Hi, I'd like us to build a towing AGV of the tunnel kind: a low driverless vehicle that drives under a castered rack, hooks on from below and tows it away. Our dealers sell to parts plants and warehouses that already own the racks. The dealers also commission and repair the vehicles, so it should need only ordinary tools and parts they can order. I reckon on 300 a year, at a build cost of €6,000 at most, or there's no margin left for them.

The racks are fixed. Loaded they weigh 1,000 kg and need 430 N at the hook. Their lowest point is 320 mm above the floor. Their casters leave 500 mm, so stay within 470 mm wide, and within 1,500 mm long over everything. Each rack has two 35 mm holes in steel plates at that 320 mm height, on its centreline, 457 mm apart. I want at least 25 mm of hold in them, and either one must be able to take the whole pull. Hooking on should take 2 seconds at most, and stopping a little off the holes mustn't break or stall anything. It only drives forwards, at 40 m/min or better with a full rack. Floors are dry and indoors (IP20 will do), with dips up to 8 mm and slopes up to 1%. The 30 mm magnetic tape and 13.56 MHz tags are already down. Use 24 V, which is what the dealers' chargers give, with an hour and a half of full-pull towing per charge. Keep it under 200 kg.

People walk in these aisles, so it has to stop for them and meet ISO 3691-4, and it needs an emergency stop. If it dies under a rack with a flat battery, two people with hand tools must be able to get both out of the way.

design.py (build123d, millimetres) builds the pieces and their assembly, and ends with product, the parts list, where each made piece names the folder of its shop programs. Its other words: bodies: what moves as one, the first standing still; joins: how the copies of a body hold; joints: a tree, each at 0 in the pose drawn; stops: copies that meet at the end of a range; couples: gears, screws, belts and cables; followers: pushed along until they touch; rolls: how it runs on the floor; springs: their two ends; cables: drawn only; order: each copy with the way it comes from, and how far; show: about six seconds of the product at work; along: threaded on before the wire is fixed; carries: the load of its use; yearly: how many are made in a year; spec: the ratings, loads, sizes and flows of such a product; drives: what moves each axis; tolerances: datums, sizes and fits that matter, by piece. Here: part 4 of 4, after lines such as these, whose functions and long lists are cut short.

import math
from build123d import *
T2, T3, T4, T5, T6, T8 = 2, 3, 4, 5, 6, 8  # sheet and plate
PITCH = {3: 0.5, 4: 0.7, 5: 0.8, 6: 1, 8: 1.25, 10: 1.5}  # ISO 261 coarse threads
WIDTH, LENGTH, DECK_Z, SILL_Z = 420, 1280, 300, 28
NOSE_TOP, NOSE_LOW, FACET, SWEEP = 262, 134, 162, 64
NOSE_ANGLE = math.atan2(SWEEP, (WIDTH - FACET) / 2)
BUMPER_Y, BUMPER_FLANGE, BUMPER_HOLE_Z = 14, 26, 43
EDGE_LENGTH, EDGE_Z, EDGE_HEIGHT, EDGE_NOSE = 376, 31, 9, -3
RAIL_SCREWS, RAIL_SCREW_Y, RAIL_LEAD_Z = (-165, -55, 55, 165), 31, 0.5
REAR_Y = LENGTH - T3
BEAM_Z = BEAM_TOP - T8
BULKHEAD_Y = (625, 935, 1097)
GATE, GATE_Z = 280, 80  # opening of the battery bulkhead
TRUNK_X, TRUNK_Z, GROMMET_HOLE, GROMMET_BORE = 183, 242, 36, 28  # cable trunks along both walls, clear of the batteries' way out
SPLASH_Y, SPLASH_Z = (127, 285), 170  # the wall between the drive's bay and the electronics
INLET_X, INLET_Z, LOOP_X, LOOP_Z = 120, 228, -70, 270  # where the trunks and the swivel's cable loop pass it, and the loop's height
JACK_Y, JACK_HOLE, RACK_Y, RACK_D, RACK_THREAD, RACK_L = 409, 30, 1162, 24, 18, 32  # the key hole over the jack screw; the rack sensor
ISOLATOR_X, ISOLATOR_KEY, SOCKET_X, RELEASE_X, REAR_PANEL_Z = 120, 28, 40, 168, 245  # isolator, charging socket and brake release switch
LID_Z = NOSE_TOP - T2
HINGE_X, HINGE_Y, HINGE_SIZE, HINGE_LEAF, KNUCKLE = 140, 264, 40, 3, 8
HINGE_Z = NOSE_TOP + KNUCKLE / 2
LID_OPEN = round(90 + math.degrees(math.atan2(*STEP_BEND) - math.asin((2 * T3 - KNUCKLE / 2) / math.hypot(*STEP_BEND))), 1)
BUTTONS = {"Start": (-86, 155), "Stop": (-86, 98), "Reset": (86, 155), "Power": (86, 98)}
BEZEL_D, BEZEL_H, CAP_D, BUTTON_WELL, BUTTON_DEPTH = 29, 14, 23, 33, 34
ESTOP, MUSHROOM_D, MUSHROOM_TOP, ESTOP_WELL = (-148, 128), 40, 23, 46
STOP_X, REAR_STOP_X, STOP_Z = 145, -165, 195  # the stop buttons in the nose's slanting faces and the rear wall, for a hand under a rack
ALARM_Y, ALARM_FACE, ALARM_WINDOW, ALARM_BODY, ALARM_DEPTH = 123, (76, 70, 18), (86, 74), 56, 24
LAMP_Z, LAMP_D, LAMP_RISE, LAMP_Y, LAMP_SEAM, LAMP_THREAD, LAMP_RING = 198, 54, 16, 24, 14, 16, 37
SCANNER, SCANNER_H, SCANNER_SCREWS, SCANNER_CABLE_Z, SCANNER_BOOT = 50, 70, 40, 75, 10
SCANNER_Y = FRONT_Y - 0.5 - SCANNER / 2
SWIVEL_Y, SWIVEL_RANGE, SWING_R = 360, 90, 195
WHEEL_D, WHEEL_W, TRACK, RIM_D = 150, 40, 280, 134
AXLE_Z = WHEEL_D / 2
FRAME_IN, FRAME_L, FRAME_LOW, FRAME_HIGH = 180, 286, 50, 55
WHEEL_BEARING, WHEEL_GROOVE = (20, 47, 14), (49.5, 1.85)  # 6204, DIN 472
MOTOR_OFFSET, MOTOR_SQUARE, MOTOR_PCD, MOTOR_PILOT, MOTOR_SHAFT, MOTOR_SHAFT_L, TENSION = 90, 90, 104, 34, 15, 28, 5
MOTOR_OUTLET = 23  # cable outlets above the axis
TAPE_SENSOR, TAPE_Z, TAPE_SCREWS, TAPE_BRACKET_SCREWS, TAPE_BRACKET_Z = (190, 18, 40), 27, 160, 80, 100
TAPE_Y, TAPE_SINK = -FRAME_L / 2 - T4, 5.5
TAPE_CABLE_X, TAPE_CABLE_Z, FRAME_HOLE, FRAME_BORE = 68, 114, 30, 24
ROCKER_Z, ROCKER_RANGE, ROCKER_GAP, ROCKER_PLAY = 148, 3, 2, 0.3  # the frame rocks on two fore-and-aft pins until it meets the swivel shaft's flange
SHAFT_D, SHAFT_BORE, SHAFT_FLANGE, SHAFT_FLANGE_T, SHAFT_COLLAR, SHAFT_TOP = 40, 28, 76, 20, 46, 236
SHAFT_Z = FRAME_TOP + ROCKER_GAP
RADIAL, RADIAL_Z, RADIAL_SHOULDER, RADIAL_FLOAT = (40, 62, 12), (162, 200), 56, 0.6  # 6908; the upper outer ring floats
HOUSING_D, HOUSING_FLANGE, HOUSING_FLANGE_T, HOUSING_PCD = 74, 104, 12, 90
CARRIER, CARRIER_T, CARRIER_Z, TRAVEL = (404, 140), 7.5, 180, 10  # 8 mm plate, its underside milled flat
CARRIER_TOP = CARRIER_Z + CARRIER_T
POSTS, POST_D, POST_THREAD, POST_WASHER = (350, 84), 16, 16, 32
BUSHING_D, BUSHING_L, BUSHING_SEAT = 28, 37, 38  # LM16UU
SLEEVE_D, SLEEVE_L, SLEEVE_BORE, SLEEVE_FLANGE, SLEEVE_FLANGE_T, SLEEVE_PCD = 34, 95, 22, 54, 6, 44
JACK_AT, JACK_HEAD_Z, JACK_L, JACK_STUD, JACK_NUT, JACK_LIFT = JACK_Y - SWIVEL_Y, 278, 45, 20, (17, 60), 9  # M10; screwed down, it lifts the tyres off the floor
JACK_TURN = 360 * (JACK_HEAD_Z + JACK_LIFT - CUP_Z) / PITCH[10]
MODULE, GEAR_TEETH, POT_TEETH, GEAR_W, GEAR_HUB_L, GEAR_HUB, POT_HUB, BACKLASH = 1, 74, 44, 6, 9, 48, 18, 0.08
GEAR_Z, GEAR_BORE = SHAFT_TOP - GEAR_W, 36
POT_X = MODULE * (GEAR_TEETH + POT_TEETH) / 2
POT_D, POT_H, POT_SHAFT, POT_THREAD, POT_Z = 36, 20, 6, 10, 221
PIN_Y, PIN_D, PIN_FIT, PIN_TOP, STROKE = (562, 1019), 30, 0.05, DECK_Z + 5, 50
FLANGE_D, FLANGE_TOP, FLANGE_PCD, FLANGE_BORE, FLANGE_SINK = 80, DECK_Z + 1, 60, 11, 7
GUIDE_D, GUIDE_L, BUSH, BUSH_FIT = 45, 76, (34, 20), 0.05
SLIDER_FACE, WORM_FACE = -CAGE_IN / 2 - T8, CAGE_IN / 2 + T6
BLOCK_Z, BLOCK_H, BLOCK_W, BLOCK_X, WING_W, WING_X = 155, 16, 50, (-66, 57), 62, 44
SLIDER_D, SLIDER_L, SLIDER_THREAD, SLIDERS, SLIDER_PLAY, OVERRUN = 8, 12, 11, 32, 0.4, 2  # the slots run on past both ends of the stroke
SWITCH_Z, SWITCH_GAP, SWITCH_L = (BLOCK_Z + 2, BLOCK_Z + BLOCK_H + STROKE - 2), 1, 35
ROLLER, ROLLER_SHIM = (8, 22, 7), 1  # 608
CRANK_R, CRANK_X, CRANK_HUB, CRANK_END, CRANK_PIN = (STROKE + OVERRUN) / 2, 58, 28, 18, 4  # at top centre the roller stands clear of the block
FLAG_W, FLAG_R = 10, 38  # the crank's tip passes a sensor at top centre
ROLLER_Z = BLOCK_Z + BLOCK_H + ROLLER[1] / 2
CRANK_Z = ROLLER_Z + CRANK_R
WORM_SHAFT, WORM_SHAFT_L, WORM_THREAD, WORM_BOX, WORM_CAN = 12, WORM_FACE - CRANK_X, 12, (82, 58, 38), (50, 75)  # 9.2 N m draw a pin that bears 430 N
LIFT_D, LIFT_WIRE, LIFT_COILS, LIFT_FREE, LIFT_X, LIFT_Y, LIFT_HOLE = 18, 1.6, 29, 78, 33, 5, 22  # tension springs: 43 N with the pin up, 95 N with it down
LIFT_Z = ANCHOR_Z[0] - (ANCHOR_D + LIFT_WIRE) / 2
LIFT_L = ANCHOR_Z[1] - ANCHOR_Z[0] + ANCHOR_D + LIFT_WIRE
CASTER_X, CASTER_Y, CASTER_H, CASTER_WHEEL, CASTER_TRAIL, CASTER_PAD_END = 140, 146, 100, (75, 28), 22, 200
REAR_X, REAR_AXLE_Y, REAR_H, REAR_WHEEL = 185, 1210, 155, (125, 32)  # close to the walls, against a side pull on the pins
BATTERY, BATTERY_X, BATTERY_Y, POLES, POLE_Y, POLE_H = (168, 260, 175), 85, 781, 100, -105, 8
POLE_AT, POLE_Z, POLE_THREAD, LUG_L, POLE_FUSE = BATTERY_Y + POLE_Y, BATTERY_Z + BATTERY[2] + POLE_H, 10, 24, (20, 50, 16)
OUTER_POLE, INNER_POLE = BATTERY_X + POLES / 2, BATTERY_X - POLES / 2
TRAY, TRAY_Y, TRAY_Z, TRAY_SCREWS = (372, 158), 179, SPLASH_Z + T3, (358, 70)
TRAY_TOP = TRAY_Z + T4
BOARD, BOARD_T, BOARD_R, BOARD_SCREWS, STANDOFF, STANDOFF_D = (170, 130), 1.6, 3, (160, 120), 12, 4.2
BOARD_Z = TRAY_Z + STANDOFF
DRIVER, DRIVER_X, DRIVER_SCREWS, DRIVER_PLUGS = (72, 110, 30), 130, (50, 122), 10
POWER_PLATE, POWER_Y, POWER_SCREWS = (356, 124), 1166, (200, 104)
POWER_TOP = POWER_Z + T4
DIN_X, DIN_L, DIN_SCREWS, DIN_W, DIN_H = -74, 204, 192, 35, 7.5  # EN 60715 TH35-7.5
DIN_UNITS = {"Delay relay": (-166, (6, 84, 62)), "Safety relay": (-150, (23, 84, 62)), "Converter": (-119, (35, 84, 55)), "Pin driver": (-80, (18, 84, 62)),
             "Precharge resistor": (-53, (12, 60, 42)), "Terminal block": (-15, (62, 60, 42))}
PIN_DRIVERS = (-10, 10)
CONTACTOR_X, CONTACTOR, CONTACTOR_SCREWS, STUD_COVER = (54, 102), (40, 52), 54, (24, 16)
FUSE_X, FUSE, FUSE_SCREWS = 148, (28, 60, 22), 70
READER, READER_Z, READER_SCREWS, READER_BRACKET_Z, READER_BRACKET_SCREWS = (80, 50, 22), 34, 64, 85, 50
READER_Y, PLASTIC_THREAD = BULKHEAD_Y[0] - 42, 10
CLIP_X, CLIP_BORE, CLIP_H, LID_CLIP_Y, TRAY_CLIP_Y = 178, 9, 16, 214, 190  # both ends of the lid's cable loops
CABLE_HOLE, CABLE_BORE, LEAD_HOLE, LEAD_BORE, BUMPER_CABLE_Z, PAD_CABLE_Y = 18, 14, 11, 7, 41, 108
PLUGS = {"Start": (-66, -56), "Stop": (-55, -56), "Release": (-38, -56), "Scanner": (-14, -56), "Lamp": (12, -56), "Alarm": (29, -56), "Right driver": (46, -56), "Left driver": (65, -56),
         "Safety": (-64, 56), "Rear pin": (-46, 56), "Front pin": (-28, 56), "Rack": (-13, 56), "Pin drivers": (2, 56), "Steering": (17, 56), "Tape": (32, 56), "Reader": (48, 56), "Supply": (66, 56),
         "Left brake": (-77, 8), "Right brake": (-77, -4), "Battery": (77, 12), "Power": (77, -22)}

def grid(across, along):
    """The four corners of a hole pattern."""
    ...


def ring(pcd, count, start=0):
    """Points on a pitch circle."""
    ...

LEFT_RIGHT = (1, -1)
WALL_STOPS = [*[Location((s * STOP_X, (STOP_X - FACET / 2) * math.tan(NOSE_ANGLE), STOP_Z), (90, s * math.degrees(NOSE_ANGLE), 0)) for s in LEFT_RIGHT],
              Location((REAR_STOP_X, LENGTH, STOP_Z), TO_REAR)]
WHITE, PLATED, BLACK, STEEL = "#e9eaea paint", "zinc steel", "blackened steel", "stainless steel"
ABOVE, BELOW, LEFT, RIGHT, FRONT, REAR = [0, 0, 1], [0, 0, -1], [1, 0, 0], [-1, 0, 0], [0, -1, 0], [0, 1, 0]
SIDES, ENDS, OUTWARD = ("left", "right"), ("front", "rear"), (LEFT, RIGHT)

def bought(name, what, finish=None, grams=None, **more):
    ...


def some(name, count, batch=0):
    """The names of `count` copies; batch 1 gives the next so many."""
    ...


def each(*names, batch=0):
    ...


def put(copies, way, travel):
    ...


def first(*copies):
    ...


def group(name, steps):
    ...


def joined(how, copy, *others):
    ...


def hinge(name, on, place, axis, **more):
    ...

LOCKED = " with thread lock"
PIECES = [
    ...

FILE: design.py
    bought("Motor washer", "ISO7089 M8"), bought("Scanner screw", "ISO4762 M3x12"), bought("Standoff", "STANDOFF M3x12"), bought("Board screw", "ISO7380 M3x6"),
    bought("Tape sensor screw", "ISO7380 M4x16", BLACK), bought("Pole screw", "ISO4762 M6x10"), bought("Strap nut", "ISO7040 M6"),
    bought("Deck screw", "ISO10642 M4x8", WHITE), bought("Nose top screw", "ISO7380 M4x6", WHITE), bought("Hinge screw", "ISO10642 M4x10" + LOCKED, BLACK), bought("Handle screw", "ISO10642 M4x12", BLACK),
]

BODIES = {
    "frame": ["Floor-1"],
    "suspension": [*each("Carrier plate", "Swivel housing", "Potentiometer bracket", "Steering potentiometer", "Potentiometer nut", "Jack stud", "Jack nut"),
                   *some("Swivel bearing outer", 2), *some("Housing screw", 4), *some("Guide sleeve", 4), *some("Linear bushing", 8), *some("Sleeve screw", 16),
                   *some("Stop buffer", 2), *some("Stop peg", 2), *some("Peg screw", 2), *some("Potentiometer screw", 2)],
    "jack": ["Jack screw-1"],
    "swivel": [*each("Swivel shaft", "Bearing spacer", "Shaft nut", "Steering gear", "Gear set screw"), *some("Swivel bearing inner", 2), *some("Shaft liner", 2), *some("Rocker pin", 2)],
    "rocker": [*each("Drive frame top", "Axle tube", "Axle", "Tape sensor bracket", "Tape sensor", "Frame grommet"), "Lead grommet-2",
               *[copy for name in ("Drive frame side", "Drive frame end", "Stop lug", "Rocker lug", "Rocker bush", "Drive gearmotor", "Wheel spacer", "Axle washer", "Axle screw", "Chain", "Chain guard",
                                   "Tape bracket screw", "Tape sensor screw") for copy in some(name, 2)],
               *some("Motor washer", 8), *some("Motor bolt", 8), *some("Wheel bearing inner", 4), *some("Chain guard screw", 4)],
    "steering pinion": ["Steering pinion-1", "Potentiometer shaft-1", "Gear set screw-2"],
    "lid": [*each("Lid", "Lid bar", "Handle", "Guard plate", "Voice alarm", "Emergency stop", "Emergency stop head"), *[f"{name} {part}-1" for name in BUTTONS for part in ("button", "cap")],
            *some("Hinge lid leaf", 2), *some("Hinge screw", 4, 1), *some("Cable clip", 2, 1), *some("Handle screw", 2), *some("Handle nut", 2), *some("Button nut", 5), *some("Alarm screw", 4),
            *some("Guard spacer", 6), *some("Guard screw", 6), *some("Guard nut", 6)],
}
JOINTS = [
    {"name": "suspension", "type": "slide", "on": "frame", "moves": "suspension", "at": [0, SWIVEL_Y, CARRIER_Z], "axis": ABOVE, "range": [-TRAVEL, TRAVEL], "holds_by": "load"},  # the floor moves it
    hinge("swivel", "suspension", (0, SWIVEL_Y, CARRIER_Z), ABOVE, range=[-SWIVEL_RANGE, SWIVEL_RANGE]),
    hinge("rocker", "swivel", (0, SWIVEL_Y, ROCKER_Z), REAR, range=[-ROCKER_RANGE, ROCKER_RANGE], holds_by="load", after={"suspension": JACK_LIFT}),  # on a flat floor it rocks only when lifted
    {"name": "jack", "type": "screw", "on": "suspension", "moves": "jack", "at": [0, JACK_Y, JACK_HEAD_Z], "axis": BELOW, "pitch": PITCH[10], "range": [0, JACK_TURN],
     "after": {"suspension": JACK_LIFT}, "holds_by": ["Jack screw-1", "Jack nut-1"]},  # backed out, it rides with the carrier, clear of the cup's floor
    hinge("steering pinion", "suspension", (POT_X, SWIVEL_Y, GEAR_Z), ABOVE),
    hinge("lid", "frame", (0, HINGE_Y, HINGE_Z), RIGHT, range=[0, LID_OPEN], holds_by=["Hinge fixed leaf-1", "Hinge lid leaf-1"]),  # the hinges brake its fall; open, it rests past centre
]
STOPS = [{"joint": "suspension", "at": -TRAVEL, "between": ["Guide sleeve-1", "Post washer-1"]}, {"joint": "suspension", "at": TRAVEL, "between": ["Guide sleeve-1", "Guide post-1"]},
         {"joint": "swivel", "at": -SWIVEL_RANGE, "between": ["Stop lug-1", "Stop buffer-1"]}, {"joint": "swivel", "at": SWIVEL_RANGE, "between": ["Stop lug-2", "Stop buffer-2"]},
         *[{"joint": "rocker", "at": s * ROCKER_RANGE, "between": ["Drive frame top-1", "Swivel shaft-1"]} for s in (-1, 1)], {"joint": "jack", "at": JACK_TURN, "between": ["Jack screw-1", "Jack cup-1"]},
         {"joint": "lid", "at": 0, "between": ["Lid-1", "Lid tab-3"]}, {"joint": "lid", "at": LID_OPEN, "between": ["Lid-1", "Deck-1"]}]
COUPLES = [{"follows": "steering pinion", "drive": "swivel", "ratio": -GEAR_TEETH / POT_TEETH, "between": ["Steering pinion-1", "Steering gear-1"]}]
SPRINGS = [{"copy": copy, "from": ["suspension", [x, SWIVEL_Y + y, CARRIER_TOP]], "to": ["frame", [x, SWIVEL_Y + y, BEAM_Z]]} for copy, (x, y) in zip(some("Suspension spring", 4), grid(*POSTS))]
DRIVES, FOLLOWERS = [], []
WALLS, ON_THE_RAIL = some("Side wall", 2), [*each(*DIN_UNITS), "Pin driver-2"]
JOINS = [  # MIG fillet welds inside the body, TIG and ground flush on the nose
    *[join for name in ("Floor-1", "Front wall-1", "Rear wall-1", "Drive bulkhead-1", "Battery bulkhead-1", "Wheel bulkhead-1", "Caster pad-1", "Wheel pad-1",
                        "Pin crossmember-1", "Pin crossmember-2", "Shelf-1", "Bumper plate-1", "Nose face-1", "Nose top-1", "Hinge bar-1", "Splash wall-1") for join in joined("weld", name, *WALLS)],
    *joined("weld", "Floor-1", "Drive bulkhead-1", "Battery bulkhead-1", "Wheel bulkhead-1"), *joined("weld", "Front wall-1", "Caster pad-1", "Shelf-1", "Nose floor-1"),
    *joined("weld", "Wheel pad-1", "Wheel bulkhead-1", "Rear wall-1"), *joined("weld", "Splash wall-1", "Caster pad-1"), *joined("weld", "Nose floor-1", "Lamp bracket-1", "Nose face-1"),
    *joined("weld", "Nose top-1", "Nose face-1", "Hinge bar-1", *some("Lid tab", 4)), *joined("weld", "Shelf-1", "Bumper plate-1"), *joined("weld", "Lid-1", "Lid bar-1"),
    *joined("glue", "Battery strap-1", *some("Strap pad", 2)), *joined("glue", "Control tray-1", *some("Cable clip", 2)), *joined("glue", "Lid-1", *some("Cable clip", 2, 1)),
    *[join for k in range(4) for join in joined("glue", f"Guide sleeve-{k + 1}", *some("Linear bushing", 2, k))],  # retaining compound
    *joined("weld", "Drive frame top-1", *some("Drive frame side", 2), *some("Drive frame end", 2), *some("Stop lug", 2), *some("Rocker lug", 2)), *joined("weld", "Axle tube-1", *some("Drive frame side", 2)),
    *joined("snap", "Drive bulkhead-1", *some("Grommet", 2)), *joined("snap", "Battery bulkhead-1", *some("Grommet", 2, 1)), *joined("snap", "Bumper safety edge-1", "Bumper rail-1"),
    *joined("snap", "Caster pad-1", "Pad grommet-1"), *joined("snap", "Front wall-1", "Lead grommet-1"), *joined("snap", "Drive frame end-1", "Lead grommet-2"),
    *joined("snap", "DIN rail-1", *ON_THE_RAIL), *joined("press", "Control tray-1", *some("Standoff", 6)),
    *joined("press", "Swivel housing-1", "Swivel bearing outer-1"), *joined("press", "Drive crossmember-1", "Deck standoff-1"), *joined("press", "Swivel shaft-1", *some("Shaft liner", 2)),
    *joined("snap", "Splash wall-1", *some("Grommet", 7)[4:]), *joined("snap", "Drive frame top-1", "Frame grommet-1"),
]
WHEEL_GROUPS, WHEEL_STEPS, PIN_GROUPS = [], [], []

for k, (side, s, out) in enumerate(zip(SIDES, LEFT_RIGHT, OUTWARD)):
    n, inward = k + 1, OUTWARD[1 - k]
    BODIES |= {f"{side} wheel": [*each("Wheel hub", "Tyre", "Wheel circlip", "Wheel sprocket", batch=k), *some("Wheel bearing outer", 2, k), *some("Sprocket screw", 4, k)],
               f"{side} motor": each("Gearmotor shaft", "Key", "Motor sprocket", "Sprocket set screw", batch=k),
               f"{side} caster": [f"Caster fork-{n}"], f"{side} caster wheel": [f"Caster wheel-{n}"], f"{side} rear wheel": [f"Rear wheel-{n}"]}
    JOINTS += [hinge(f"{side} wheel", "rocker", (s * TRACK / 2, SWIVEL_Y, AXLE_Z), LEFT), hinge(f"{side} motor", "rocker", (s * FRAME_IN / 2, SWIVEL_Y + s * MOTOR_OFFSET, AXLE_Z), LEFT),
               hinge(f"{side} caster", "frame", (s * CASTER_X, CASTER_Y, CASTER_H - 10), ABOVE),
               hinge(f"{side} caster wheel", f"{side} caster", (s * CASTER_X, CASTER_Y + CASTER_TRAIL, CASTER_WHEEL[0] / 2), LEFT),
               hinge(f"{side} rear wheel", "frame", (s * REAR_X, REAR_AXLE_Y, REAR_WHEEL[0] / 2), LEFT)]
    COUPLES.append({"follows": f"{side} motor", "drive": f"{side} wheel", "between": each("Motor sprocket", "Wheel sprocket", batch=k), "belt": f"Chain-{n}"})
    DRIVES.append({"joint": f"{side} wheel", "by": each("Drive gearmotor", "Gearmotor shaft", batch=k), "rated": 24, "peak": 40, "speed": 600, "brake": True})
    JOINS += [*joined("weld", f"Side wall-{n}", f"Deck ledge-{n}"), *joined("weld", f"Drive frame side-{n}", *some("Drive frame end", 2)),
              *joined("overmould", f"Tyre-{n}", f"Wheel hub-{n}"), *joined("press", f"Wheel hub-{n}", *some("Wheel bearing outer", 2, k)), *joined("snap", f"Wheel circlip-{n}", f"Wheel hub-{n}"),
              *joined("press", f"Rocker lug-{n}", f"Rocker bush-{n}")]
    WHEEL_GROUPS += [group(f"{side} wheel", [first(f"Wheel hub-{n}"), {"put": [f"Tyre-{n}"], "in_place": "poured"},  # moulded on the primed hub
                                             *[put(each("Wheel bearing inner", "Wheel bearing outer", batch=2 * k + j), out, 40) for j in (0, 1)], put(f"Wheel circlip-{n}", out, 10),
                                             put(f"Wheel sprocket-{n}", inward, 10), put(some("Sprocket screw", 4, k), inward, 20)]),
                     group(f"{side} rear wheel", [first(f"Rear wheel bracket-{n}"), put(each("Rear axle bush", "Rear wheel", batch=k), out, 15), put(f"Rear axle screw-{n}", out, 60),
                                                  put(f"Rear axle nut-{n}", inward, 20)])]
    WHEEL_STEPS += [put(each("Drive gearmotor", "Gearmotor shaft", batch=k), BELOW, 110), put(some("Motor washer", 4, k), out, 10), put(some("Motor bolt", 4, k), out, 25),
                    put(f"Key-{n}", [0, s, 0], 60), put(f"Motor sprocket-{n}", out, 25), put(f"Sprocket set screw-{n}", [0, s, 0], 50),
                    put(f"Wheel spacer-{n}", out, 65), put(f"@{side} wheel", out, 60), put(f"Axle washer-{n}", out, 10), put(f"Axle screw-{n}", out, 25), {"put": [f"Chain-{n}"], "in_place": "opened"},
                    {"put": [f"Chain guard-{n}"], "path": [[0, 15 * s, 0], [0, 0, -135]]}, put(some("Chain guard screw", 2, k), BELOW, 135)]

for k, (end, y) in enumerate(zip(ENDS, PIN_Y)):
    n, anchors = k + 1, some("Spring anchor", 4, k)
    BODIES |= {f"{end} pin": [*each("Tow pin", "Pin block", "Pin screw", "Pin buffer", "Spring yoke", batch=k), *some("Slider screw", 2, k), *some("Yoke screw", 2, k), *anchors[::2]],
               f"{end} crank": [*each("Crank", "Pin motor shaft", "Crank pin", "Roller inner", "Roller screw", batch=k), *some("Roller shim", 2, k)], f"{end} roller": [f"Roller outer-{n}"]}
    JOINTS += [{"name": f"{end} pin", "type": "slide", "on": "frame", "moves": f"{end} pin", "at": [0, y, BEAM_Z], "axis": ABOVE, "range": [-OVERRUN, STROKE]},  # the crank works it from 0 up
               hinge(f"{end} crank", "frame", (CRANK_X, y, CRANK_Z), LEFT), hinge(f"{end} roller", f"{end} crank", (CRANK_X - ROLLER_SHIM - ROLLER[2] / 2, y, ROLLER_Z), LEFT)]
    STOPS += [{"joint": f"{end} pin", "at": -OVERRUN, "between": [f"Slider screw-{2 * n}", f"Pin frame-{n}"]}, {"joint": f"{end} pin", "at": STROKE, "between": each("Pin buffer", "Pin guide", batch=k)}]
    FOLLOWERS.append({"joint": f"{end} pin", "between": each("Pin block", "Roller outer", batch=k), "toward": 1})
    DRIVES.append({"joint": f"{end} crank", "by": each("Pin gearmotor", "Pin motor shaft", batch=k), "rated": 10, "peak": 16, "speed": 180, "brake": False})  # the worm holds it
    SPRINGS += [{"copy": copy, "from": [f"{end} pin", [s * LIFT_X, y + LIFT_Y, LIFT_Z]], "to": ["frame", [s * LIFT_X, y + LIFT_Y, LIFT_Z + LIFT_L]]} for copy, s in zip(some("Pin spring", 2, k), LEFT_RIGHT)]
    JOINS += [*joined("weld", f"Pin frame-{n}", f"Pin motor plate-{n}", f"Anchor bar-{n}"), *joined("press", f"Pin guide-{n}", *some("Pin bush", 2, k), f"Pin wiper-{n}"),
              *joined("press", f"Crank pin-{n}", f"Crank-{n}", f"Pin motor shaft-{n}"), *joined("glue", f"Pin block-{n}", f"Pin buffer-{n}")]
    PIN_GROUPS += [
        group(f"{end} crank", [first(f"Crank-{n}"), put(f"Roller shim-{2 * n - 1}", RIGHT, 5), put(each("Roller inner", "Roller outer", batch=k), RIGHT, 10),
                               put(f"Roller shim-{2 * n}", RIGHT, 5), put(f"Roller screw-{n}", RIGHT, 20)]),
        group(f"{end} guide", [first(f"Pin guide-{n}"), put(f"Pin bush-{2 * n - 1}", ABOVE, 30), put(f"Pin bush-{2 * n}", BELOW, 25), put(f"Pin wiper-{n}", ABOVE, 10)]),
        group(f"{end} pin", [first(f"Pin block-{n}"), put(f"Pin buffer-{n}", ABOVE, 10), put(f"Tow pin-{n}", ABOVE, 20), put(f"Pin screw-{n}", BELOW, 25),
                             put(f"Spring yoke-{n}", REAR, 10), put(some("Yoke screw", 2, k), REAR, 15)]),
        group(f"{end} pin unit", [
            first(f"Pin frame-{n}"), put(f"Pin motor plate-{n}", LEFT, 10), put(f"Anchor bar-{n}", REAR, 35), put(each("Pin gearmotor", "Pin motor shaft", batch=k), LEFT, 20),
            *[{"put": [copy], "path": [[-30, 0, 0], [0, -80, 0]]} for copy in some("Pin motor screw", 4, k)],
            {"put": [f"@{end} crank"], "path": [[-15, 0, 0], [0, 90, 0]]}, put(f"Crank pin-{n}", FRONT, 75),
            put(f"@{end} guide", ABOVE, 60), put(some("Flange screw", 4, k), ABOVE, 25),
            put(f"@{end} pin", BELOW, 160), put(some("Slider screw", 2, k), RIGHT, 20),
            put(some("Pin spring", 2, k), BELOW, 180), put(anchors, FRONT, 70),
            put(some("Limit switch", 2, k), RIGHT, 15), put(some("Limit switch nut", 2, k), RIGHT, 35), put(f"Crank sensor-{n}", LEFT, 50), put(f"Crank sensor nut-{n}", LEFT, 45)]),
    ]

ORDER = [
    group("nose top", [first("Nose top-1"), put([*some("Lid tab", 4), "Hinge bar-1"], BELOW, 10)]),
    group("body", [
        first("Floor-1"), put(each("Drive bulkhead", "Battery bulkhead", "Wheel bulkhead"), ABOVE, 20), put("Side wall-1", LEFT, 20), put("Side wall-2", RIGHT, 20),
        put("Front wall-1", BELOW, 130), put("Caster pad-1", BELOW, 90), put("Wheel pad-1", REAR, 190), put("Rear wall-1", REAR, 10), put("Splash wall-1", ABOVE, 200),
        put(some("Pin crossmember", 2), ABOVE, 20), put(some("Deck ledge", 2), ABOVE, 15),
        put("Shelf-1", FRONT, 80), put("Bumper plate-1", BELOW, 30), put("Nose floor-1", FRONT, 80), put("Lamp bracket-1", ABOVE, 170), put("Nose face-1", FRONT, 70), put("@nose top", ABOVE, 50)]),
    *WHEEL_GROUPS,
    group("drive frame", [first("Drive frame top-1"), put([*some("Stop lug", 2), *some("Rocker lug", 2)], ABOVE, 10), put("Drive frame side-1", LEFT, 10), put("Drive frame side-2", RIGHT, 10), put("Axle tube-1", BELOW, 70),
                          put("Drive frame end-1", FRONT, 10), put("Drive frame end-2", REAR, 10)]),
    *[group(f"sleeve {k + 1}", [first(f"Guide sleeve-{k + 1}"), put(f"Linear bushing-{2 * k + 1}", BELOW, 40), put(f"Linear bushing-{2 * k + 2}", ABOVE, 40)]) for k in range(4)],
    *[group(f"stop {k + 1}", [first(f"Stop peg-{k + 1}"), put(f"Stop buffer-{k + 1}", ABOVE, 25)]) for k in range(2)],
    group("carrier", [
        first("Swivel housing-1"), put(each("Swivel bearing inner", "Swivel bearing outer"), BELOW, 20), put("Bearing spacer-1", ABOVE, 45), put(each("Swivel bearing inner", "Swivel bearing outer", batch=1), ABOVE, 20),
        put("Carrier plate-1", ABOVE, 45), put(some("Housing screw", 4), ABOVE, 45),
        *[put(f"@sleeve {k + 1}", BELOW, 110) for k in range(4)], put(some("Sleeve screw", 16), BELOW, 30), put("@stop 1", BELOW, 25), put("@stop 2", BELOW, 25), put(some("Peg screw", 2), ABOVE, 100)]),
    group("potentiometer", [first("Potentiometer bracket-1"), put(each("Steering potentiometer", "Potentiometer shaft"), BELOW, 60), put("Potentiometer nut-1", ABOVE, 25),
                            put("Steering pinion-1", ABOVE, 20), put("Gear set screw-2", [math.cos(math.pi / POT_TEETH), math.sin(math.pi / POT_TEETH), 0], 50)]),
    group("swivel shaft", [first("Swivel shaft-1"), put("Shaft liner-1", BELOW, 30), put("Shaft liner-2", ABOVE, 25)]),
    group("drive crossmember", [first("Drive crossmember-1"), put("Deck standoff-1", BELOW, 20)]),
    group("drive unit", [
        first("@drive frame"), put("Frame grommet-1", ABOVE, 45), {"put": ["Rocker bush-1"], "path": [[0, 15, 0], [0, 0, 40]]}, {"put": ["Rocker bush-2"], "path": [[0, -15, 0], [0, 0, 40]]},
        put("@swivel shaft", ABOVE, 50), put("Rocker pin-1", FRONT, 130), put("Rocker pin-2", REAR, 130), put("Axle-1", LEFT, 260), *WHEEL_STEPS,
        put("Lead grommet-2", FRONT, 10), put("Tape sensor bracket-1", FRONT, 10), put(some("Tape bracket screw", 2), FRONT, 15), put("Tape sensor-1", FRONT, 10), put(some("Tape sensor screw", 2), FRONT, 25),
        put("@carrier", ABOVE, 95), put("Shaft nut-1", ABOVE, 35), put("Steering gear-1", ABOVE, 30), put("Gear set screw-1", LEFT, 30), put("Jack stud-1", ABOVE, 90), put("Jack nut-1", ABOVE, 85),
        put("@potentiometer", ABOVE, 80), put(some("Potentiometer screw", 2), ABOVE, 85), put(some("Suspension spring", 4), ABOVE, 80), put(some("Guide post", 4), ABOVE, 125),
        *[{"put": [copy], "path": [[0, 0, -5], [math.copysign(30, x), 0, 0]]} for copy, (x, _) in zip(some("Post washer", 4), grid(*POSTS))], put(some("Post end screw", 4), BELOW, 175),
        put("@drive crossmember", ABOVE, 90), put(some("Post screw", 4), ABOVE, 30)]),  # four long M8 rods with nuts draw the springs down; these screws take their places one by one
    *PIN_GROUPS,
    group("tag reader", [first("Reader bracket-1"), put("Tag reader-1", BELOW, 10), put(some("Reader screw", 2), ABOVE, 50)]),
    group("battery strap", [first("Battery strap-1"), put(some("Strap pad", 2), BELOW, 10)]),
    group("deck", [first("Deck-1"), put("Rack sensor-1", ABOVE, 40), put("Rack sensor nut-1", BELOW, 40)]),
    group("bumper", [first("Bumper rail-1"), put("Bumper safety edge-1", FRONT, 10)]),
    group("power plate", [first("Power plate-1"), put(["DIN rail-1", *some("Contactor", 2), "Main fuse-1"], ABOVE, 20), put(some("Switchgear screw", 8), ABOVE, 80), put(ON_THE_RAIL, ABOVE, 70)]),
    group("control tray", [first("Control tray-1"), put(some("Standoff", 6), BELOW, 15), put(["Controller board-1", *some("Motor driver", 2), *some("Cable clip", 2)], ABOVE, 20),
                           put([*some("Board screw", 6), *some("Driver screw", 8)], ABOVE, 45)]),
    group("lid", [
        first("Lid-1"), put("Lid bar-1", BELOW, 10), put(some("Cable clip", 2, 1), BELOW, 10), *[put(each(f"{name} button", f"{name} cap"), ABOVE, 55) for name in BUTTONS], put(each("Emergency stop", "Emergency stop head"), ABOVE, 55),
        put(some("Button nut", 5), BELOW, 40), put(["Voice alarm-1", "Handle-1", *some("Guard spacer", 6)], ABOVE, 50), put(some("Alarm screw", 4), BELOW, 45), put("Guard plate-1", ABOVE, 25),
        *[put(each("Hinge fixed leaf", "Hinge lid leaf", batch=k), ABOVE, 35) for k in (0, 1)],
        put([*some("Guard screw", 6), *some("Handle screw", 2), *some("Hinge screw", 4, 1)], ABOVE, 45), put([*some("Guard nut", 6), *some("Handle nut", 2)], BELOW, 35)]),
    first("@body"),
    *[{"put": [copy], "path": [[0, 12, 0], [0, 0, 90]]} for copy in some("Grommet", 2)], *[{"put": [copy], "path": [[0, 10, 0], [0, 0, 90]]} for copy in some("Grommet", 2, 1)],
    *[{"put": [copy], "path": [[0, 10, 0], [0, 0, -240]]} for copy in some("Grommet", 7)[4:]],
    put("Pad grommet-1", ABOVE, 200), {"put": ["Lead grommet-1"], "path": [[0, 10, 0], [0, 0, -30]]},
    put("@front pin unit", BELOW, 280), put("@rear pin unit", BELOW, 280), put(some("Pin unit screw", 8), ABOVE, 25),
    put("@tag reader", BELOW, 75), {"put": some("Reader bracket screw", 2), "path": [[0, -75, 0], [0, 0, -70]]}, put("@drive unit", BELOW, 275), put(some("Crossmember screw", 6), ABOVE, 25),
    put("Jack cup-1", ABOVE, 45), put("Jack screw-1", ABOVE, 75),
    *[put(each("Caster head", "Caster fork", "Caster wheel", batch=k), BELOW, 80) for k in (0, 1)], *[put(f"@{side} rear wheel", BELOW, 130) for side in SIDES],
    put([*some("Caster screw", 8), *some("Rear wheel screw", 8)], BELOW, 140),
    put("Scanner plate-1", FRONT, 80), put(each("Laser scanner", "Scanner window"), FRONT, 80), put(some("Scanner screw", 2), BELOW, 40), put("@bumper", FRONT, 40), put(some("Rail screw", 4), BELOW, 15),
    put(each("Signal lamp", "Lamp dome"), FRONT, 45), {"put": ["Lamp nut-1"], "path": [[0, 40, 0], [0, 0, 95]]},
    *[step for k, s in enumerate(LEFT_RIGHT) for step in (
        put(each("Emergency stop", "Emergency stop head", batch=k + 1), [s * math.sin(NOSE_ANGLE), -math.cos(NOSE_ANGLE), 0], 40),
        {"put": [f"Stop nut-{k + 1}"], "path": [[-36 * s * math.sin(NOSE_ANGLE), 36 * math.cos(NOSE_ANGLE), 0], [0, 0, 95]]})],
    put(some("Power plate spacer", 4), ABOVE, 145), put("@power plate", ABOVE, 135), put(some("Power plate screw", 4), ABOVE, 150),
    {"put": each("Isolator switch", "Isolator key"), "path": [[0, -30, 0], [0, 0, 85]]}, put("Rear panel nut-1", REAR, 30), put("Charging socket-1", REAR, 30), {"put": ["Rear panel nut-2"], "path": [[0, -25, 0], [0, 0, 75]]},
    put(each("Emergency stop", "Emergency stop head", batch=3), REAR, 40), {"put": ["Stop nut-3"], "path": [[0, -36, 0], [0, 0, 125]]},
    put("Brake release switch-1", REAR, 40), {"put": ["Release switch nut-1"], "path": [[0, -36, 0], [0, 0, 75]]},
    put("@control tray", ABOVE, 165), put(some("Tray screw", 4), ABOVE, 140),
    put("Battery tray-1", ABOVE, 270), put(some("Battery kerb", 2), ABOVE, 270), put([*some("Kerb screw", 4), *some("Tie rod", 2)], ABOVE, 280),
    put(some("Battery", 2), ABOVE, 270), put("@battery strap", ABOVE, 100), put(some("Strap nut", 2), ABOVE, 90),
    put(["Battery fuse-1", *some("Cable lug", 3)], ABOVE, 95), put(some("Pole screw", 4), ABOVE, 95),
    put("Nose top screw-1", ABOVE, 50), put("@lid", ABOVE, 80), put(some("Hinge screw", 4), ABOVE, 50),
    put("@deck", ABOVE, 45), put(some("Deck screw", 7), ABOVE, 15),
]

TOLERANCES = {
    "Wheel hub": {"general": "ISO 2768-mK", "datums": [[22, 0, -WHEEL_BEARING[2]], [0, 0, 0]], "features": [{"at": [0, 0, 0], "size": "JS7", "ra": 1.6}]},
    "Swivel shaft": {"general": "ISO 2768-mK", "datums": [[SHAFT_D / 2 + 1, 0, RADIAL_Z[0] - SHAFT_Z], [SHAFT_D / 2, 0, CARRIER_Z - SHAFT_Z]],
                     "features": [{"at": [SHAFT_D / 2, 0, CARRIER_Z - SHAFT_Z], "size": "js6", "ra": 0.8}]},
    "Swivel housing": {"general": "ISO 2768-mK", "datums": [[HOUSING_PCD / 2, 0, 0], [HOUSING_D / 2, 0, 4]],
                       "features": [{"at": [0, 0, z + RADIAL[2] / 2 - CARRIER_Z], "size": fit, "ra": 1.6} for z, fit in zip(RADIAL_Z, ("JS7", "H7"))]},
    "Guide sleeve": {"general": "ISO 2768-mK", "datums": [[SLEEVE_FLANGE / 2 - 2, 0, SLEEVE_FLANGE_T], [SLEEVE_D / 2, 0, SLEEVE_L / 2]],
                     "features": [{"at": [0, 0, z], "size": "H7", "ra": 1.6} for z in (BUSHING_SEAT / 2, SLEEVE_L - BUSHING_SEAT / 2)]},
    "Pin guide": {"general": "ISO 2768-mK", "datums": [[FLANGE_PCD / 2, 0, 0], [GUIDE_D / 2, 0, -2]], "features": [{"at": [0, 0, -30], "size": "H7", "ra": 1.6}]},
}


def cable(d, colour, *corners):
    """A cable along corners (x, y, z), which it rounds at four diameters; a body's name holds for the corners after it, and "a/b" begins a bend on a and ends it on b."""
    body, way = "frame", []
    for corner in corners:
        if isinstance(corner, str):
            body = corner
        else:
            way.append((body, Vector(corner)))
    legs = [b - a for (_, a), (_, b) in zip(way, way[1:])]
    point = lambda on, place, leg: [on, [round(v, 1) for v in place], [round(v, 3) for v in leg.normalized()]]
    through = [point(*way[0], legs[0])]
    for k, ((on, corner), before, after) in enumerate(zip(way[1:], legs, legs[1:])):
        reach = min(4 * d * math.tan(math.radians(before.get_angle(after)) / 2), before.length / (1 if k == 0 else 2) - 0.5, after.length / (1 if k == len(legs) - 2 else 2) - 0.5)
        through += [point(on.split("/")[0], corner - before.normalized() * reach, before), point(on.split("/")[-1], corner + after.normalized() * reach, after)]
    return {"d": d, "finish": f"{colour} rubber", "through": [*through, point(*way[-1], legs[-1])]}


def plug(name, height):
    """Down from a height into a plug of the controller."""
    x, y = PLUGS[name]
    return (x, TRAY_Y + y, height), (x, TRAY_Y + y, BOARD_Z + BOARD_T)

def driver_plug(x, side, reach):
    """Level into the front (-1) or rear (1) of a motor driver's plugs."""
    y, z = TRAY_Y + 42 + side * 6, TRAY_TOP + DRIVER[2] + DRIVER_PLUGS / 2
    return (x, y + side * reach, z), (x, y, z)


def din_terminal(name, dx, side, height, upper=False):
    """Up to a height from the front (-1) or rear (1) terminals of a unit on the rail, in the lower or the upper row."""
    x, (_, depth, top) = DIN_UNITS[name]
    inset, down = (22, 0) if upper else (8, 14)
    y = POWER_Y + side * (depth / 2 - inset)
    return (x + dx, y, POWER_TOP + DIN_H + top - down), (x + dx, y, height)


def din_link(d, start, end, side, height, upper=False):
    """A lead between two units on the rail; start and end: (unit, dx)."""
    return cable(d, "grey", *din_terminal(*start, side, height, upper), *din_terminal(*end, side, height, upper)[::-1])


def trunk(side, dx, dz, start, end=16):
    """Forward along a wall, through the grommets, between the suspension springs, and so far into the nose."""
    rear = [(TRUNK_X, start, TRUNK_Z), (TRUNK_X, BULKHEAD_Y[0] - 25, TRUNK_Z), (INLET_X, 470, INLET_Z)] if start > BULKHEAD_Y[0] else [(INLET_X, start, INLET_Z)]
    return [(side * x + dx, y, z + dz) for x, y, z in (*rear, (INLET_X, SPLASH_Y[1] - T3 - end, INLET_Z))]


def alongside(offset, *middle):
    """The corners of a cable that keeps its place in a bundle."""
    middle = [Vector(corner) for corner in middle]
    legs = [(b - a).normalized() for a, b in zip(middle, middle[1:])]
    corners = [middle[0] + Vector(offset)]
    for corner, before, after in zip(middle[1:], legs, [*legs[1:], legs[-1]]):
        corners.append(corners[-1] + before * ((corner - corners[-1]).dot(before + after) / before.dot(before + after)))
    return [tuple(corner) for corner in corners]


def riser(x, y):
    """From the drive unit up through the lined swivel shaft, round a free loop that takes the twist and the stroke, and into the nose."""
    foot, top, side, low, inside = alongside((x, y, 0), (0, SWIVEL_Y, OUTLET_Z), (0, SWIVEL_Y, LOOP_Z), (LOOP_X, SWIVEL_Y, LOOP_Z), (LOOP_X, SWIVEL_Y - LOOP_Z + INLET_Z, INLET_Z), (LOOP_X, SPLASH_Y[1] - 29, INLET_Z))
    return foot, "suspension", top, "suspension/frame", side, "frame", low, inside


def lid_loop(x, y, depth, side, angle):
    """From the back of a control to its clip on the lid, and round a loop to the tray's clip."""
    u, v = ring(CLIP_BORE - 4.2, 1, angle)[0]
    lane, under, high, low, turn = side * CLIP_X + u, NOSE_TOP - BUTTON_DEPTH - 13, LID_Z - CLIP_H + v, TRAY_TOP + CLIP_H - v, SPLASH_Y[1] - 10 + v
    return ("lid", (x, y, NOSE_TOP - depth), (x, y, under), (lane, LID_CLIP_Y - 48, under), (lane, LID_CLIP_Y - 14, high),
            "lid/frame", (lane, turn, high), "frame", (lane, turn, low), (lane, TRAY_CLIP_Y - 20, low))


def to_board(x, y, depth, side, angle, name):
    return cable(4, "grey", *lid_loop(x, y, depth, side, angle), (side * CLIP_X, TRAY_Y - 76, 200), (side * (BOARD[0] / 2 + 3), TRAY_Y - 76, 204), *plug(name, 204))


def to_relay(x, y, side, dx, dz, terminal, height):
    """A lead of the stop circuit from the lid, back over a motor driver and along a trunk."""
    return (*lid_loop(x, y, BUTTON_DEPTH, side, 90), (side * CLIP_X, TRAY_CLIP_Y - 50, 222), (side * INLET_X + dx, TRAY_CLIP_Y - 10, INLET_Z + dz),
            *trunk(side, dx, dz, 1060)[::-1], (side * (TRUNK_X - 10), 1095, height), *din_terminal("Safety relay", terminal, -1, height)[::-1])


def behind(stop, dx):
    """Straight into the back of a stop button in the walls: the nose's left, its right or the rear one."""
    return [tuple((WALL_STOPS[stop] * Pos(dx, 0, -BUTTON_DEPTH - way)).position) for way in (16, 0)]


LUG_Y, LUG_Z, LEAD_X = POLE_AT + LUG_L, POLE_Z + 4.5, GATE / 2 - 20
FUSE_Z, STUD_Z, COIL_Z = POWER_TOP + FUSE[2] + POLE_H, POWER_TOP + CONTACTOR[1] + STUD_COVER[1] / 2, POWER_TOP + CONTACTOR[1] / 2
OUTLET_Z, MOTOR_FACE, BRAKE_X, BRAKE_FACE = AXLE_Z + MOTOR_OUTLET, MOTOR_OFFSET - MOTOR_SQUARE / 2 + 1, -62, MOTOR_OFFSET - 26
ISOLATOR_Y, TERMINALS = REAR_Y - 30 - POLE_H, "Terminal block"
SWITCH_X, SENSOR_X, SENSOR_Z = BLOCK_X[0] - SWITCH_GAP - SWITCH_L, CRANK_X + T8 + SWITCH_GAP + SWITCH_L, CRANK_Z + FLAG_R
WORM_X, WORM_Z = WORM_FACE + WORM_CAN[0] + 1, CRANK_Z - 115
BETWEEN = [CONTACTOR_X[0] + CONTACTOR[0] / 2, CONTACTOR_X[1] - CONTACTOR[0] / 2]
UP_FROM_PAD = lambda x, height: ((x, PAD_CABLE_Y, CASTER_H + 22), (x, 91, TRAY_Z - 12), (x, 91, height))

# Rails
#   battery 24 V, 50 A: two 12 V 60 Ah batteries in series -> 60 A fuse on the plus pole -> main fuse -> isolator -> contactors and terminal block
#   drives 24 V: two 100 A contactors in series -> terminal block -> both motor drivers (15 A = 24 N m a wheel, 25 A = 40 N m for seconds; each feeds its motor's phases and reads its Hall encoder)
#     and both pin drivers (5 A fuse each; 2.9 A at 10 N m, limited to 4.5 A = 16 N m)
#   precharge 24 V, 2.4 A: the first contactor's output -> a contact of the safety relay -> 10 ohm -> drives; the delay relay closes the second contactor 1 s after the first
#   controls 24 V, 1.8 A of 4 A: 5 A fuse -> Power button, held by the controller's relay K3 -> converter -> safety relay and controller, which makes 5 V (0.5 A) and 3.3 V (0.2 A);
#     the controller measures the battery; at a second press or below 21.6 V it stops, lowers both pins and only then lets K3 go; nothing then draws current
#   brakes 24 V, 2 x 0.4 A: controls -> a contact of the safety relay -> K1 -> K2 -> release switch (NC) -> both brakes
#   brake release 24 V, 0.8 A: isolator -> 2 A fuse in the terminal block -> release switch (NO) -> both brakes; it needs neither converter nor controller, and opens the drivers' enable.
#     With a flat battery and the isolator off, a small 24 V battery in the charging socket feeds it; each brake also has its hand release. The controller tries both brakes against the motors before it drives again
#   charging 24 V, 15 A: socket -> 20 A fuse in the terminal block -> isolator; a plug in the socket opens the contactors' coil circuit
# Stop circuit: the four emergency stops (2 NC each, in series) and the bumper edge go to the safety relay. Two of its contacts feed the contactors' coils, the third the brakes, the motor drivers' enable
#   and the pin drivers' run inputs, the fourth the precharge resistor. Reset only signals to it, through both contactors' mirror contacts.
#   When it drops, all four drivers lose power, the brakes fall in and the pins stay where they are; a diode keeps the brake coils' kick off the enable and run inputs.
#   The scanner's stop field holds K1 by wire and the controller holds K2: either lets the brakes fall in and takes the enable away
# Thrust: 640 N rated, and 690 N of grip on a dry floor, for the 460 N that the rated pull and the vehicle's own rolling need. The controller starts at 0.05 m/s2,
#   and lowers its current limit as the swivel turns, so that the side pull on the front pin stays under 350 N; the inner wheels would lift at 430 N
# Controller: opto inputs for three buttons, four limit switches, two crank sensors, rack sensor, three scanner fields (sinking), safety relay, enable and the drivers' alarms;
#   outputs for lamp, scanner areas, K2, K3 and both pin drivers; analogue inputs for the steering potentiometer and the battery;
#   CAN to the motor drivers; RS-485 and 24 V to tape sensor, tag reader and voice alarm
CABLES = [
    # battery circuit, 10 mm2; control feed and charging, 2.5 and 4 mm2
    cable(7, "black", (INNER_POLE, LUG_Y, LUG_Z), (INNER_POLE, LUG_Y + 32, LUG_Z + 4), (-INNER_POLE, LUG_Y + 32, LUG_Z + 4), (-INNER_POLE, LUG_Y, LUG_Z)),
    cable(7, "red", (OUTER_POLE, POLE_AT + 12 + POLE_FUSE[1], POLE_Z), (OUTER_POLE, 790, POLE_Z), (LEAD_X, 900, 238), (LEAD_X, 1070, 238), (FUSE_X, POWER_Y - 18, 238), (FUSE_X, POWER_Y - 18, FUSE_Z)),
    cable(7, "black", (-OUTER_POLE, LUG_Y, LUG_Z), (-OUTER_POLE, 790, LUG_Z), (-LEAD_X, 900, 240), (-LEAD_X, 1070, 240), *din_terminal(TERMINALS, -25, -1, 240)[::-1]),
    cable(7, "red", (FUSE_X, POWER_Y + 18, FUSE_Z), (FUSE_X, POWER_Y + 18, REAR_PANEL_Z), (ISOLATOR_X + 11, ISOLATOR_Y, REAR_PANEL_Z)),
    cable(7, "red", (ISOLATOR_X - 11, ISOLATOR_Y, REAR_PANEL_Z), (CONTACTOR_X[1] + 11, POWER_Y + STUD_COVER[0] / 2, STUD_Z)),
    cable(7, "red", *[(x, POWER_Y, STUD_Z) for x in BETWEEN]),
    cable(7, "red", (CONTACTOR_X[0] - CONTACTOR[0] / 2, POWER_Y, STUD_Z), *din_terminal(TERMINALS, 3, 1, STUD_Z + 3)[::-1]),
    cable(4, "red", (CONTACTOR_X[1] + 11, POWER_Y - STUD_COVER[0] / 2, STUD_Z), (CONTACTOR_X[1] + 11, POWER_Y - 34, STUD_Z), *din_terminal(TERMINALS, 22, -1, STUD_Z)[::-1]),
    *[cable(5, colour, (SOCKET_X + dx, LENGTH - 26, REAR_PANEL_Z), (SOCKET_X + dx, 1222, REAR_PANEL_Z), *din_terminal(TERMINALS, 20 + dx, 1, REAR_PANEL_Z + 4)[::-1]) for colour, dx in (("red", 4), ("black", -4))],
    # between the switchgear: supplies, the front pin driver's signals from its neighbour, precharge, the contactors' coils and mirror contacts, the socket's break contact
    din_link(4, (TERMINALS, -27), ("Converter", 8), 1, 256), din_link(4, ("Converter", -2), ("Safety relay", -7), 1, 250),
    *[din_link(4, (TERMINALS, dx), ("Pin driver", driver), 1, 250) for dx, driver in zip((-21, -15), PIN_DRIVERS)],
    din_link(4, ("Pin driver", PIN_DRIVERS[1] + 4), ("Pin driver", PIN_DRIVERS[0] - 4), -1, 264, True),
    din_link(3, (TERMINALS, -8), ("Precharge resistor", 0), 1, 232), din_link(3, ("Precharge resistor", 0), ("Safety relay", 9), -1, 252),
    cable(3, "red", (CONTACTOR_X[1] - 11, POWER_Y + STUD_COVER[0] / 2, STUD_Z), (CONTACTOR_X[1] - 11, POWER_Y + 34, STUD_Z), (CONTACTOR_X[1] - 11, POWER_Y + 34, 278),
          *din_terminal("Safety relay", 6, 1, 278, True)[::-1]),
    din_link(3, ("Safety relay", 6), ("Delay relay", 0), -1, 262, True),
    cable(3, "grey", *din_terminal("Delay relay", 0, 1, 254), (-126, 1238, 254), (CONTACTOR_X[0] + 12, 1238, COIL_Z - 8), (CONTACTOR_X[0] + 12, POWER_Y + CONTACTOR[0] / 2, COIL_Z - 8)),
    cable(5, "grey", *din_terminal("Safety relay", 0, 1, 254), (-110, 1228, 254), (CONTACTOR_X[0] - 12, 1228, COIL_Z), (CONTACTOR_X[0] - 12, POWER_Y + CONTACTOR[0] / 2, COIL_Z)),
    cable(5, "grey", *[(x, POWER_Y, COIL_Z) for x in BETWEEN]),
    cable(3, "grey", (SOCKET_X, LENGTH - 26, REAR_PANEL_Z + 6), (SOCKET_X, 1236, REAR_PANEL_Z + 6), *din_terminal("Safety relay", 7, 1, 264)[::-1]),
    # power trunk: both motor drivers (2 x 2.5 mm2), the controller's two supplies, the pin drivers' signals, the pin motors, the crank sensors
    cable(7, "black", *din_terminal(TERMINALS, -2, -1, 256), (TRUNK_X + 5, 1116, 256), *trunk(1, 5, 7, 1030, 14), *driver_plug(DRIVER_X + 22, 1, 18)),
    cable(7, "black", *din_terminal(TERMINALS, -13, -1, 264), (TRUNK_X - 4, 1100, 264), *trunk(1, -4, 7, 1030, 26), (40, 256, 200), (-DRIVER_X + 20, 256, 200), *driver_plug(-DRIVER_X - 22, 1, 29)),
    cable(5, "grey", *din_terminal("Converter", 0, -1, 276), (TRUNK_X - 16, 1090, 276), *trunk(1, -8, -1, 1000, 20), *plug("Supply", 227)),
    cable(5, "grey", *din_terminal(TERMINALS, 10, -1, 248), (TRUNK_X - 2, 1108, 248), *trunk(1, -2, 0, 1030, 30), *plug("Battery", 228)),
    cable(4, "grey", *din_terminal("Pin driver", PIN_DRIVERS[1] + 4, -1, 270), (TRUNK_X + 9, 1124, 270), *trunk(1, 9, 0, 1030), *plug("Pin drivers", 240)),
    cable(4, "grey", (WORM_X, PIN_Y[0], WORM_Z), (TRUNK_X, PIN_Y[0], WORM_Z), (TRUNK_X, PIN_Y[0], TRUNK_Z - 8), (TRUNK_X, 1084, TRUNK_Z - 8), *din_terminal("Pin driver", PIN_DRIVERS[0], -1, 258)[::-1]),
    cable(4, "grey", (WORM_X, PIN_Y[1], WORM_Z), (TRUNK_X - 25, PIN_Y[1], WORM_Z), (TRUNK_X - 25, PIN_Y[1], 222), (TRUNK_X - 25, 1090, 222), *din_terminal("Pin driver", PIN_DRIVERS[1] - 4, -1, 250)[::-1]),
    cable(3, "grey", (SENSOR_X, PIN_Y[1], SENSOR_Z), (SENSOR_X + 40, PIN_Y[1], SENSOR_Z), *trunk(1, -6, -7, PIN_Y[1] - 44, 12), *plug("Rear pin", 234)),
    cable(3, "grey", (SENSOR_X, PIN_Y[0], SENSOR_Z), (SENSOR_X + 24, PIN_Y[0], SENSOR_Z), *trunk(1, 6, -6, PIN_Y[0] - 60, 12), *plug("Front pin", 230)),
    # the brake release's own feed, and its lead to the controller
    cable(3, "red", *din_terminal(TERMINALS, 10, 1, 226), (-5, 1214, 226), (RELEASE_X - 4, 1214, 226), (RELEASE_X - 4, LENGTH - BUTTON_DEPTH, REAR_PANEL_Z)),
    cable(4, "grey", (RELEASE_X + 4, LENGTH - BUTTON_DEPTH, REAR_PANEL_Z), (RELEASE_X + 4, 1222, REAR_PANEL_Z), (RELEASE_X + 2, 1190, 228), (RELEASE_X, 1100, 228), (150, 1060, 230),
          *trunk(1, -10, 4, 985, 12), (96, 266, 192), (89, 244, 188), (89, 91, 188), (74, 91, 210), *plug("Release", 210)),
    # through the swivel: phases, Hall encoders, brakes, tape sensor; their plugs go in under the lid
    *[cable(d, "black", "rocker", (x, SWIVEL_Y + s * MOTOR_FACE, OUTLET_Z), *riser(x, y), *driver_plug(s * socket, 1, reach))
      for d, angle, s, socket, reach in ((7, 90, 1, DRIVER_X + 4, 29), (5, 162, 1, DRIVER_X - 12, 20), (7, 306, -1, DRIVER_X + 4, 23), (5, 234, -1, DRIVER_X - 12, 18)) for x, y in ring(15, 1, angle)],
    *[cable(3, "red", "rocker", (s * BRAKE_X, SWIVEL_Y + s * BRAKE_FACE, OUTLET_Z), (s * BRAKE_X, SWIVEL_Y + s * 20, OUTLET_Z), *riser(0, s * 1.6), *plug(f"{side} brake", 220 - 4 * s)) for side, s in (("Left", 1), ("Right", -1))],
    cable(5, "grey", "rocker", (TAPE_CABLE_X, SWIVEL_Y + TAPE_Y - 9, TAPE_Z + TAPE_SENSOR[2]), (TAPE_CABLE_X, SWIVEL_Y + TAPE_Y - 22, TAPE_CABLE_Z), (TAPE_CABLE_X, SWIVEL_Y - 30, TAPE_CABLE_Z),
          (TAPE_CABLE_X - 12, SWIVEL_Y, OUTLET_Z), *riser(*ring(15, 1, 18)[0]), *plug("Tape", 222)),
    cable(3, "grey", "suspension", (POT_X, SWIVEL_Y - POT_D / 2, POT_Z - 10), (POT_X, SWIVEL_Y - 34, POT_Z - 10), "frame", *trunk(1, 0, -8, SPLASH_Y[1] + 20, 12), *plug("Steering", 214)),
    # stop circuit
    cable(4, "yellow", *lid_loop(*ESTOP, BUTTON_DEPTH, -1, 90), (-CLIP_X, 84, 184), (100, 84, 184), *behind(0, -5)),
    cable(4, "yellow", *behind(0, 5)[::-1], (60, 80, 188), (-60, 80, 188), *behind(1, -5)),
    cable(4, "yellow", *behind(1, 5)[::-1], (-INLET_X - 7, 100, 222), (-INLET_X - 7, TRAY_CLIP_Y - 10, INLET_Z + 3), *trunk(-1, -7, 3, 1215)[::-1], *behind(2, -5)),
    cable(4, "yellow", *behind(2, 5)[::-1], (REAR_STOP_X + 5, LENGTH - BUTTON_DEPTH - 16, 266), *din_terminal("Safety relay", -6, 1, 266, True)[::-1]),
    cable(4, "yellow", *to_relay(*BUTTONS["Reset"], 1, 4, 0, 4, 280)),
    cable(3, "yellow", (0, BUMPER_Y - 2, EDGE_Z + RAIL_LEAD_Z), (0, 46, EDGE_Z + RAIL_LEAD_Z), (0, 70, BUMPER_CABLE_Z), (4, PAD_CABLE_Y, BUMPER_CABLE_Z), *UP_FROM_PAD(4, 194), (-89, 91, 194), (-89, 238, 198),
          *trunk(-1, 0, -8, 1060)[::-1], *din_terminal("Safety relay", -4, -1, 248)[::-1]),
    cable(4, "grey", *din_terminal("Safety relay", 0, -1, 262), *trunk(-1, 0, 8, 1060), *plug("Safety", 240)),
    # signal trunk: limit switches, rack sensor, tag reader
    *[cable(3, "grey", (SWITCH_X, y, z), (SWITCH_X - 34, y, z), *trunk(-1, dx, dz, y - 54), *plug(name, INLET_Z + dz))
      for name, y, z, dx, dz in (("Rear pin", PIN_Y[1], SWITCH_Z[0], 7, -4), ("Rear pin", PIN_Y[1], SWITCH_Z[1], 7, 3), ("Front pin", PIN_Y[0], SWITCH_Z[0], 6, -9), ("Front pin", PIN_Y[0], SWITCH_Z[1], 0, 0))],
    cable(3, "grey", (0, RACK_Y, DECK_Z - RACK_L), (0, RACK_Y, 256), (-TRUNK_X + 60, 1100, 268), *trunk(-1, -6, 9, 1060), *plug("Rack", 244)),
    cable(4, "grey", (-READER[0] / 2, READER_Y, READER_Z + 11), (-INLET_X - 25, READER_Y, READER_Z + 11), *trunk(-1, -7, -4, READER_Y), *plug("Reader", 218)),
    # in the nose
    cable(4, "black", (0, SCANNER_Y + SCANNER / 2 + SCANNER_BOOT, SCANNER_CABLE_Z), (-3, PAD_CABLE_Y, SCANNER_CABLE_Z), *UP_FROM_PAD(-3, 204), *plug("Scanner", 204)),
    cable(4, "grey", (0, LAMP_Y + LAMP_THREAD, LAMP_Z), (0, 70, LAMP_Z), *plug("Lamp", 204)),
    *[cable(3, "grey", *plug(name, 210)[::-1], (s * (BOARD[0] / 2), TRAY_Y - 10, 211), *driver_plug(s * (DRIVER_X - 24), -1, 16)) for name, s in (("Left driver", 1), ("Right driver", -1))],
    *[to_board(*BUTTONS[name], BUTTON_DEPTH, side, angle, name) for name, side, angle in (("Start", -1, 210), ("Stop", -1, 330), ("Power", 1, 210))],
    to_board(0, ALARM_Y, ALARM_DEPTH, 1, 330, "Alarm"),
]

product = {
    "name": "Tunnel towing AGV",
    "yearly": 300,
    "pieces": {name: piece for entry in PIECES for name, piece in entry.items()},
    "bodies": BODIES, "joins": JOINS, "joints": JOINTS, "stops": STOPS, "couples": COUPLES, "followers": FOLLOWERS, "springs": SPRINGS, "drives": DRIVES,
    "rolls": {"along": FRONT, "wheels": [[f"{side} {joint}", f"{name}-{k + 1}"] for joint, name in (("wheel", "Tyre"), ("caster wheel", "Caster wheel"), ("rear wheel", "Rear wheel")) for k, side in enumerate(SIDES)]},
    "cables": CABLES,
    "order": ORDER,
    "tolerances": TOLERANCES,
    "carries": [{"on": [pin], "newtons": 430, "way": REAR} for pin in some("Tow pin", 2)],  # the drawbar pull for a rack of 1,000 kg; either pin may take all of it
    "spec": {"size": [LAMP_RISE + REAR_Y + ISOLATOR_KEY, WIDTH, PIN_TOP], "grams": 150000,
             "volts": 24, "watts": 650, "ip": 20},  # for dry floors indoors; the wheel bays are open underneath
    "show": [
        {"move": {"roll": 500}, "seconds": 1}, {"move": {"front crank": 180, "rear crank": 180}, "seconds": 1}, {"move": {"roll": 1100}, "seconds": 1.2, "light": True},
        {"move": {"swivel": 60}, "seconds": 0.4}, {"move": {"swivel": -60}, "seconds": 0.7}, {"move": {"swivel": 0, "front crank": 360, "rear crank": 360}, "seconds": 1},
        {"move": {"suspension": JACK_LIFT}, "seconds": 0.2}, {"move": {"rocker": ROCKER_RANGE}, "seconds": 0.2}, {"move": {"rocker": -ROCKER_RANGE}, "seconds": 0.3},
        {"move": {"rocker": 0}, "seconds": 0.2}, {"move": {"suspension": 0, "lid": LID_OPEN}, "seconds": 0.8}],
}
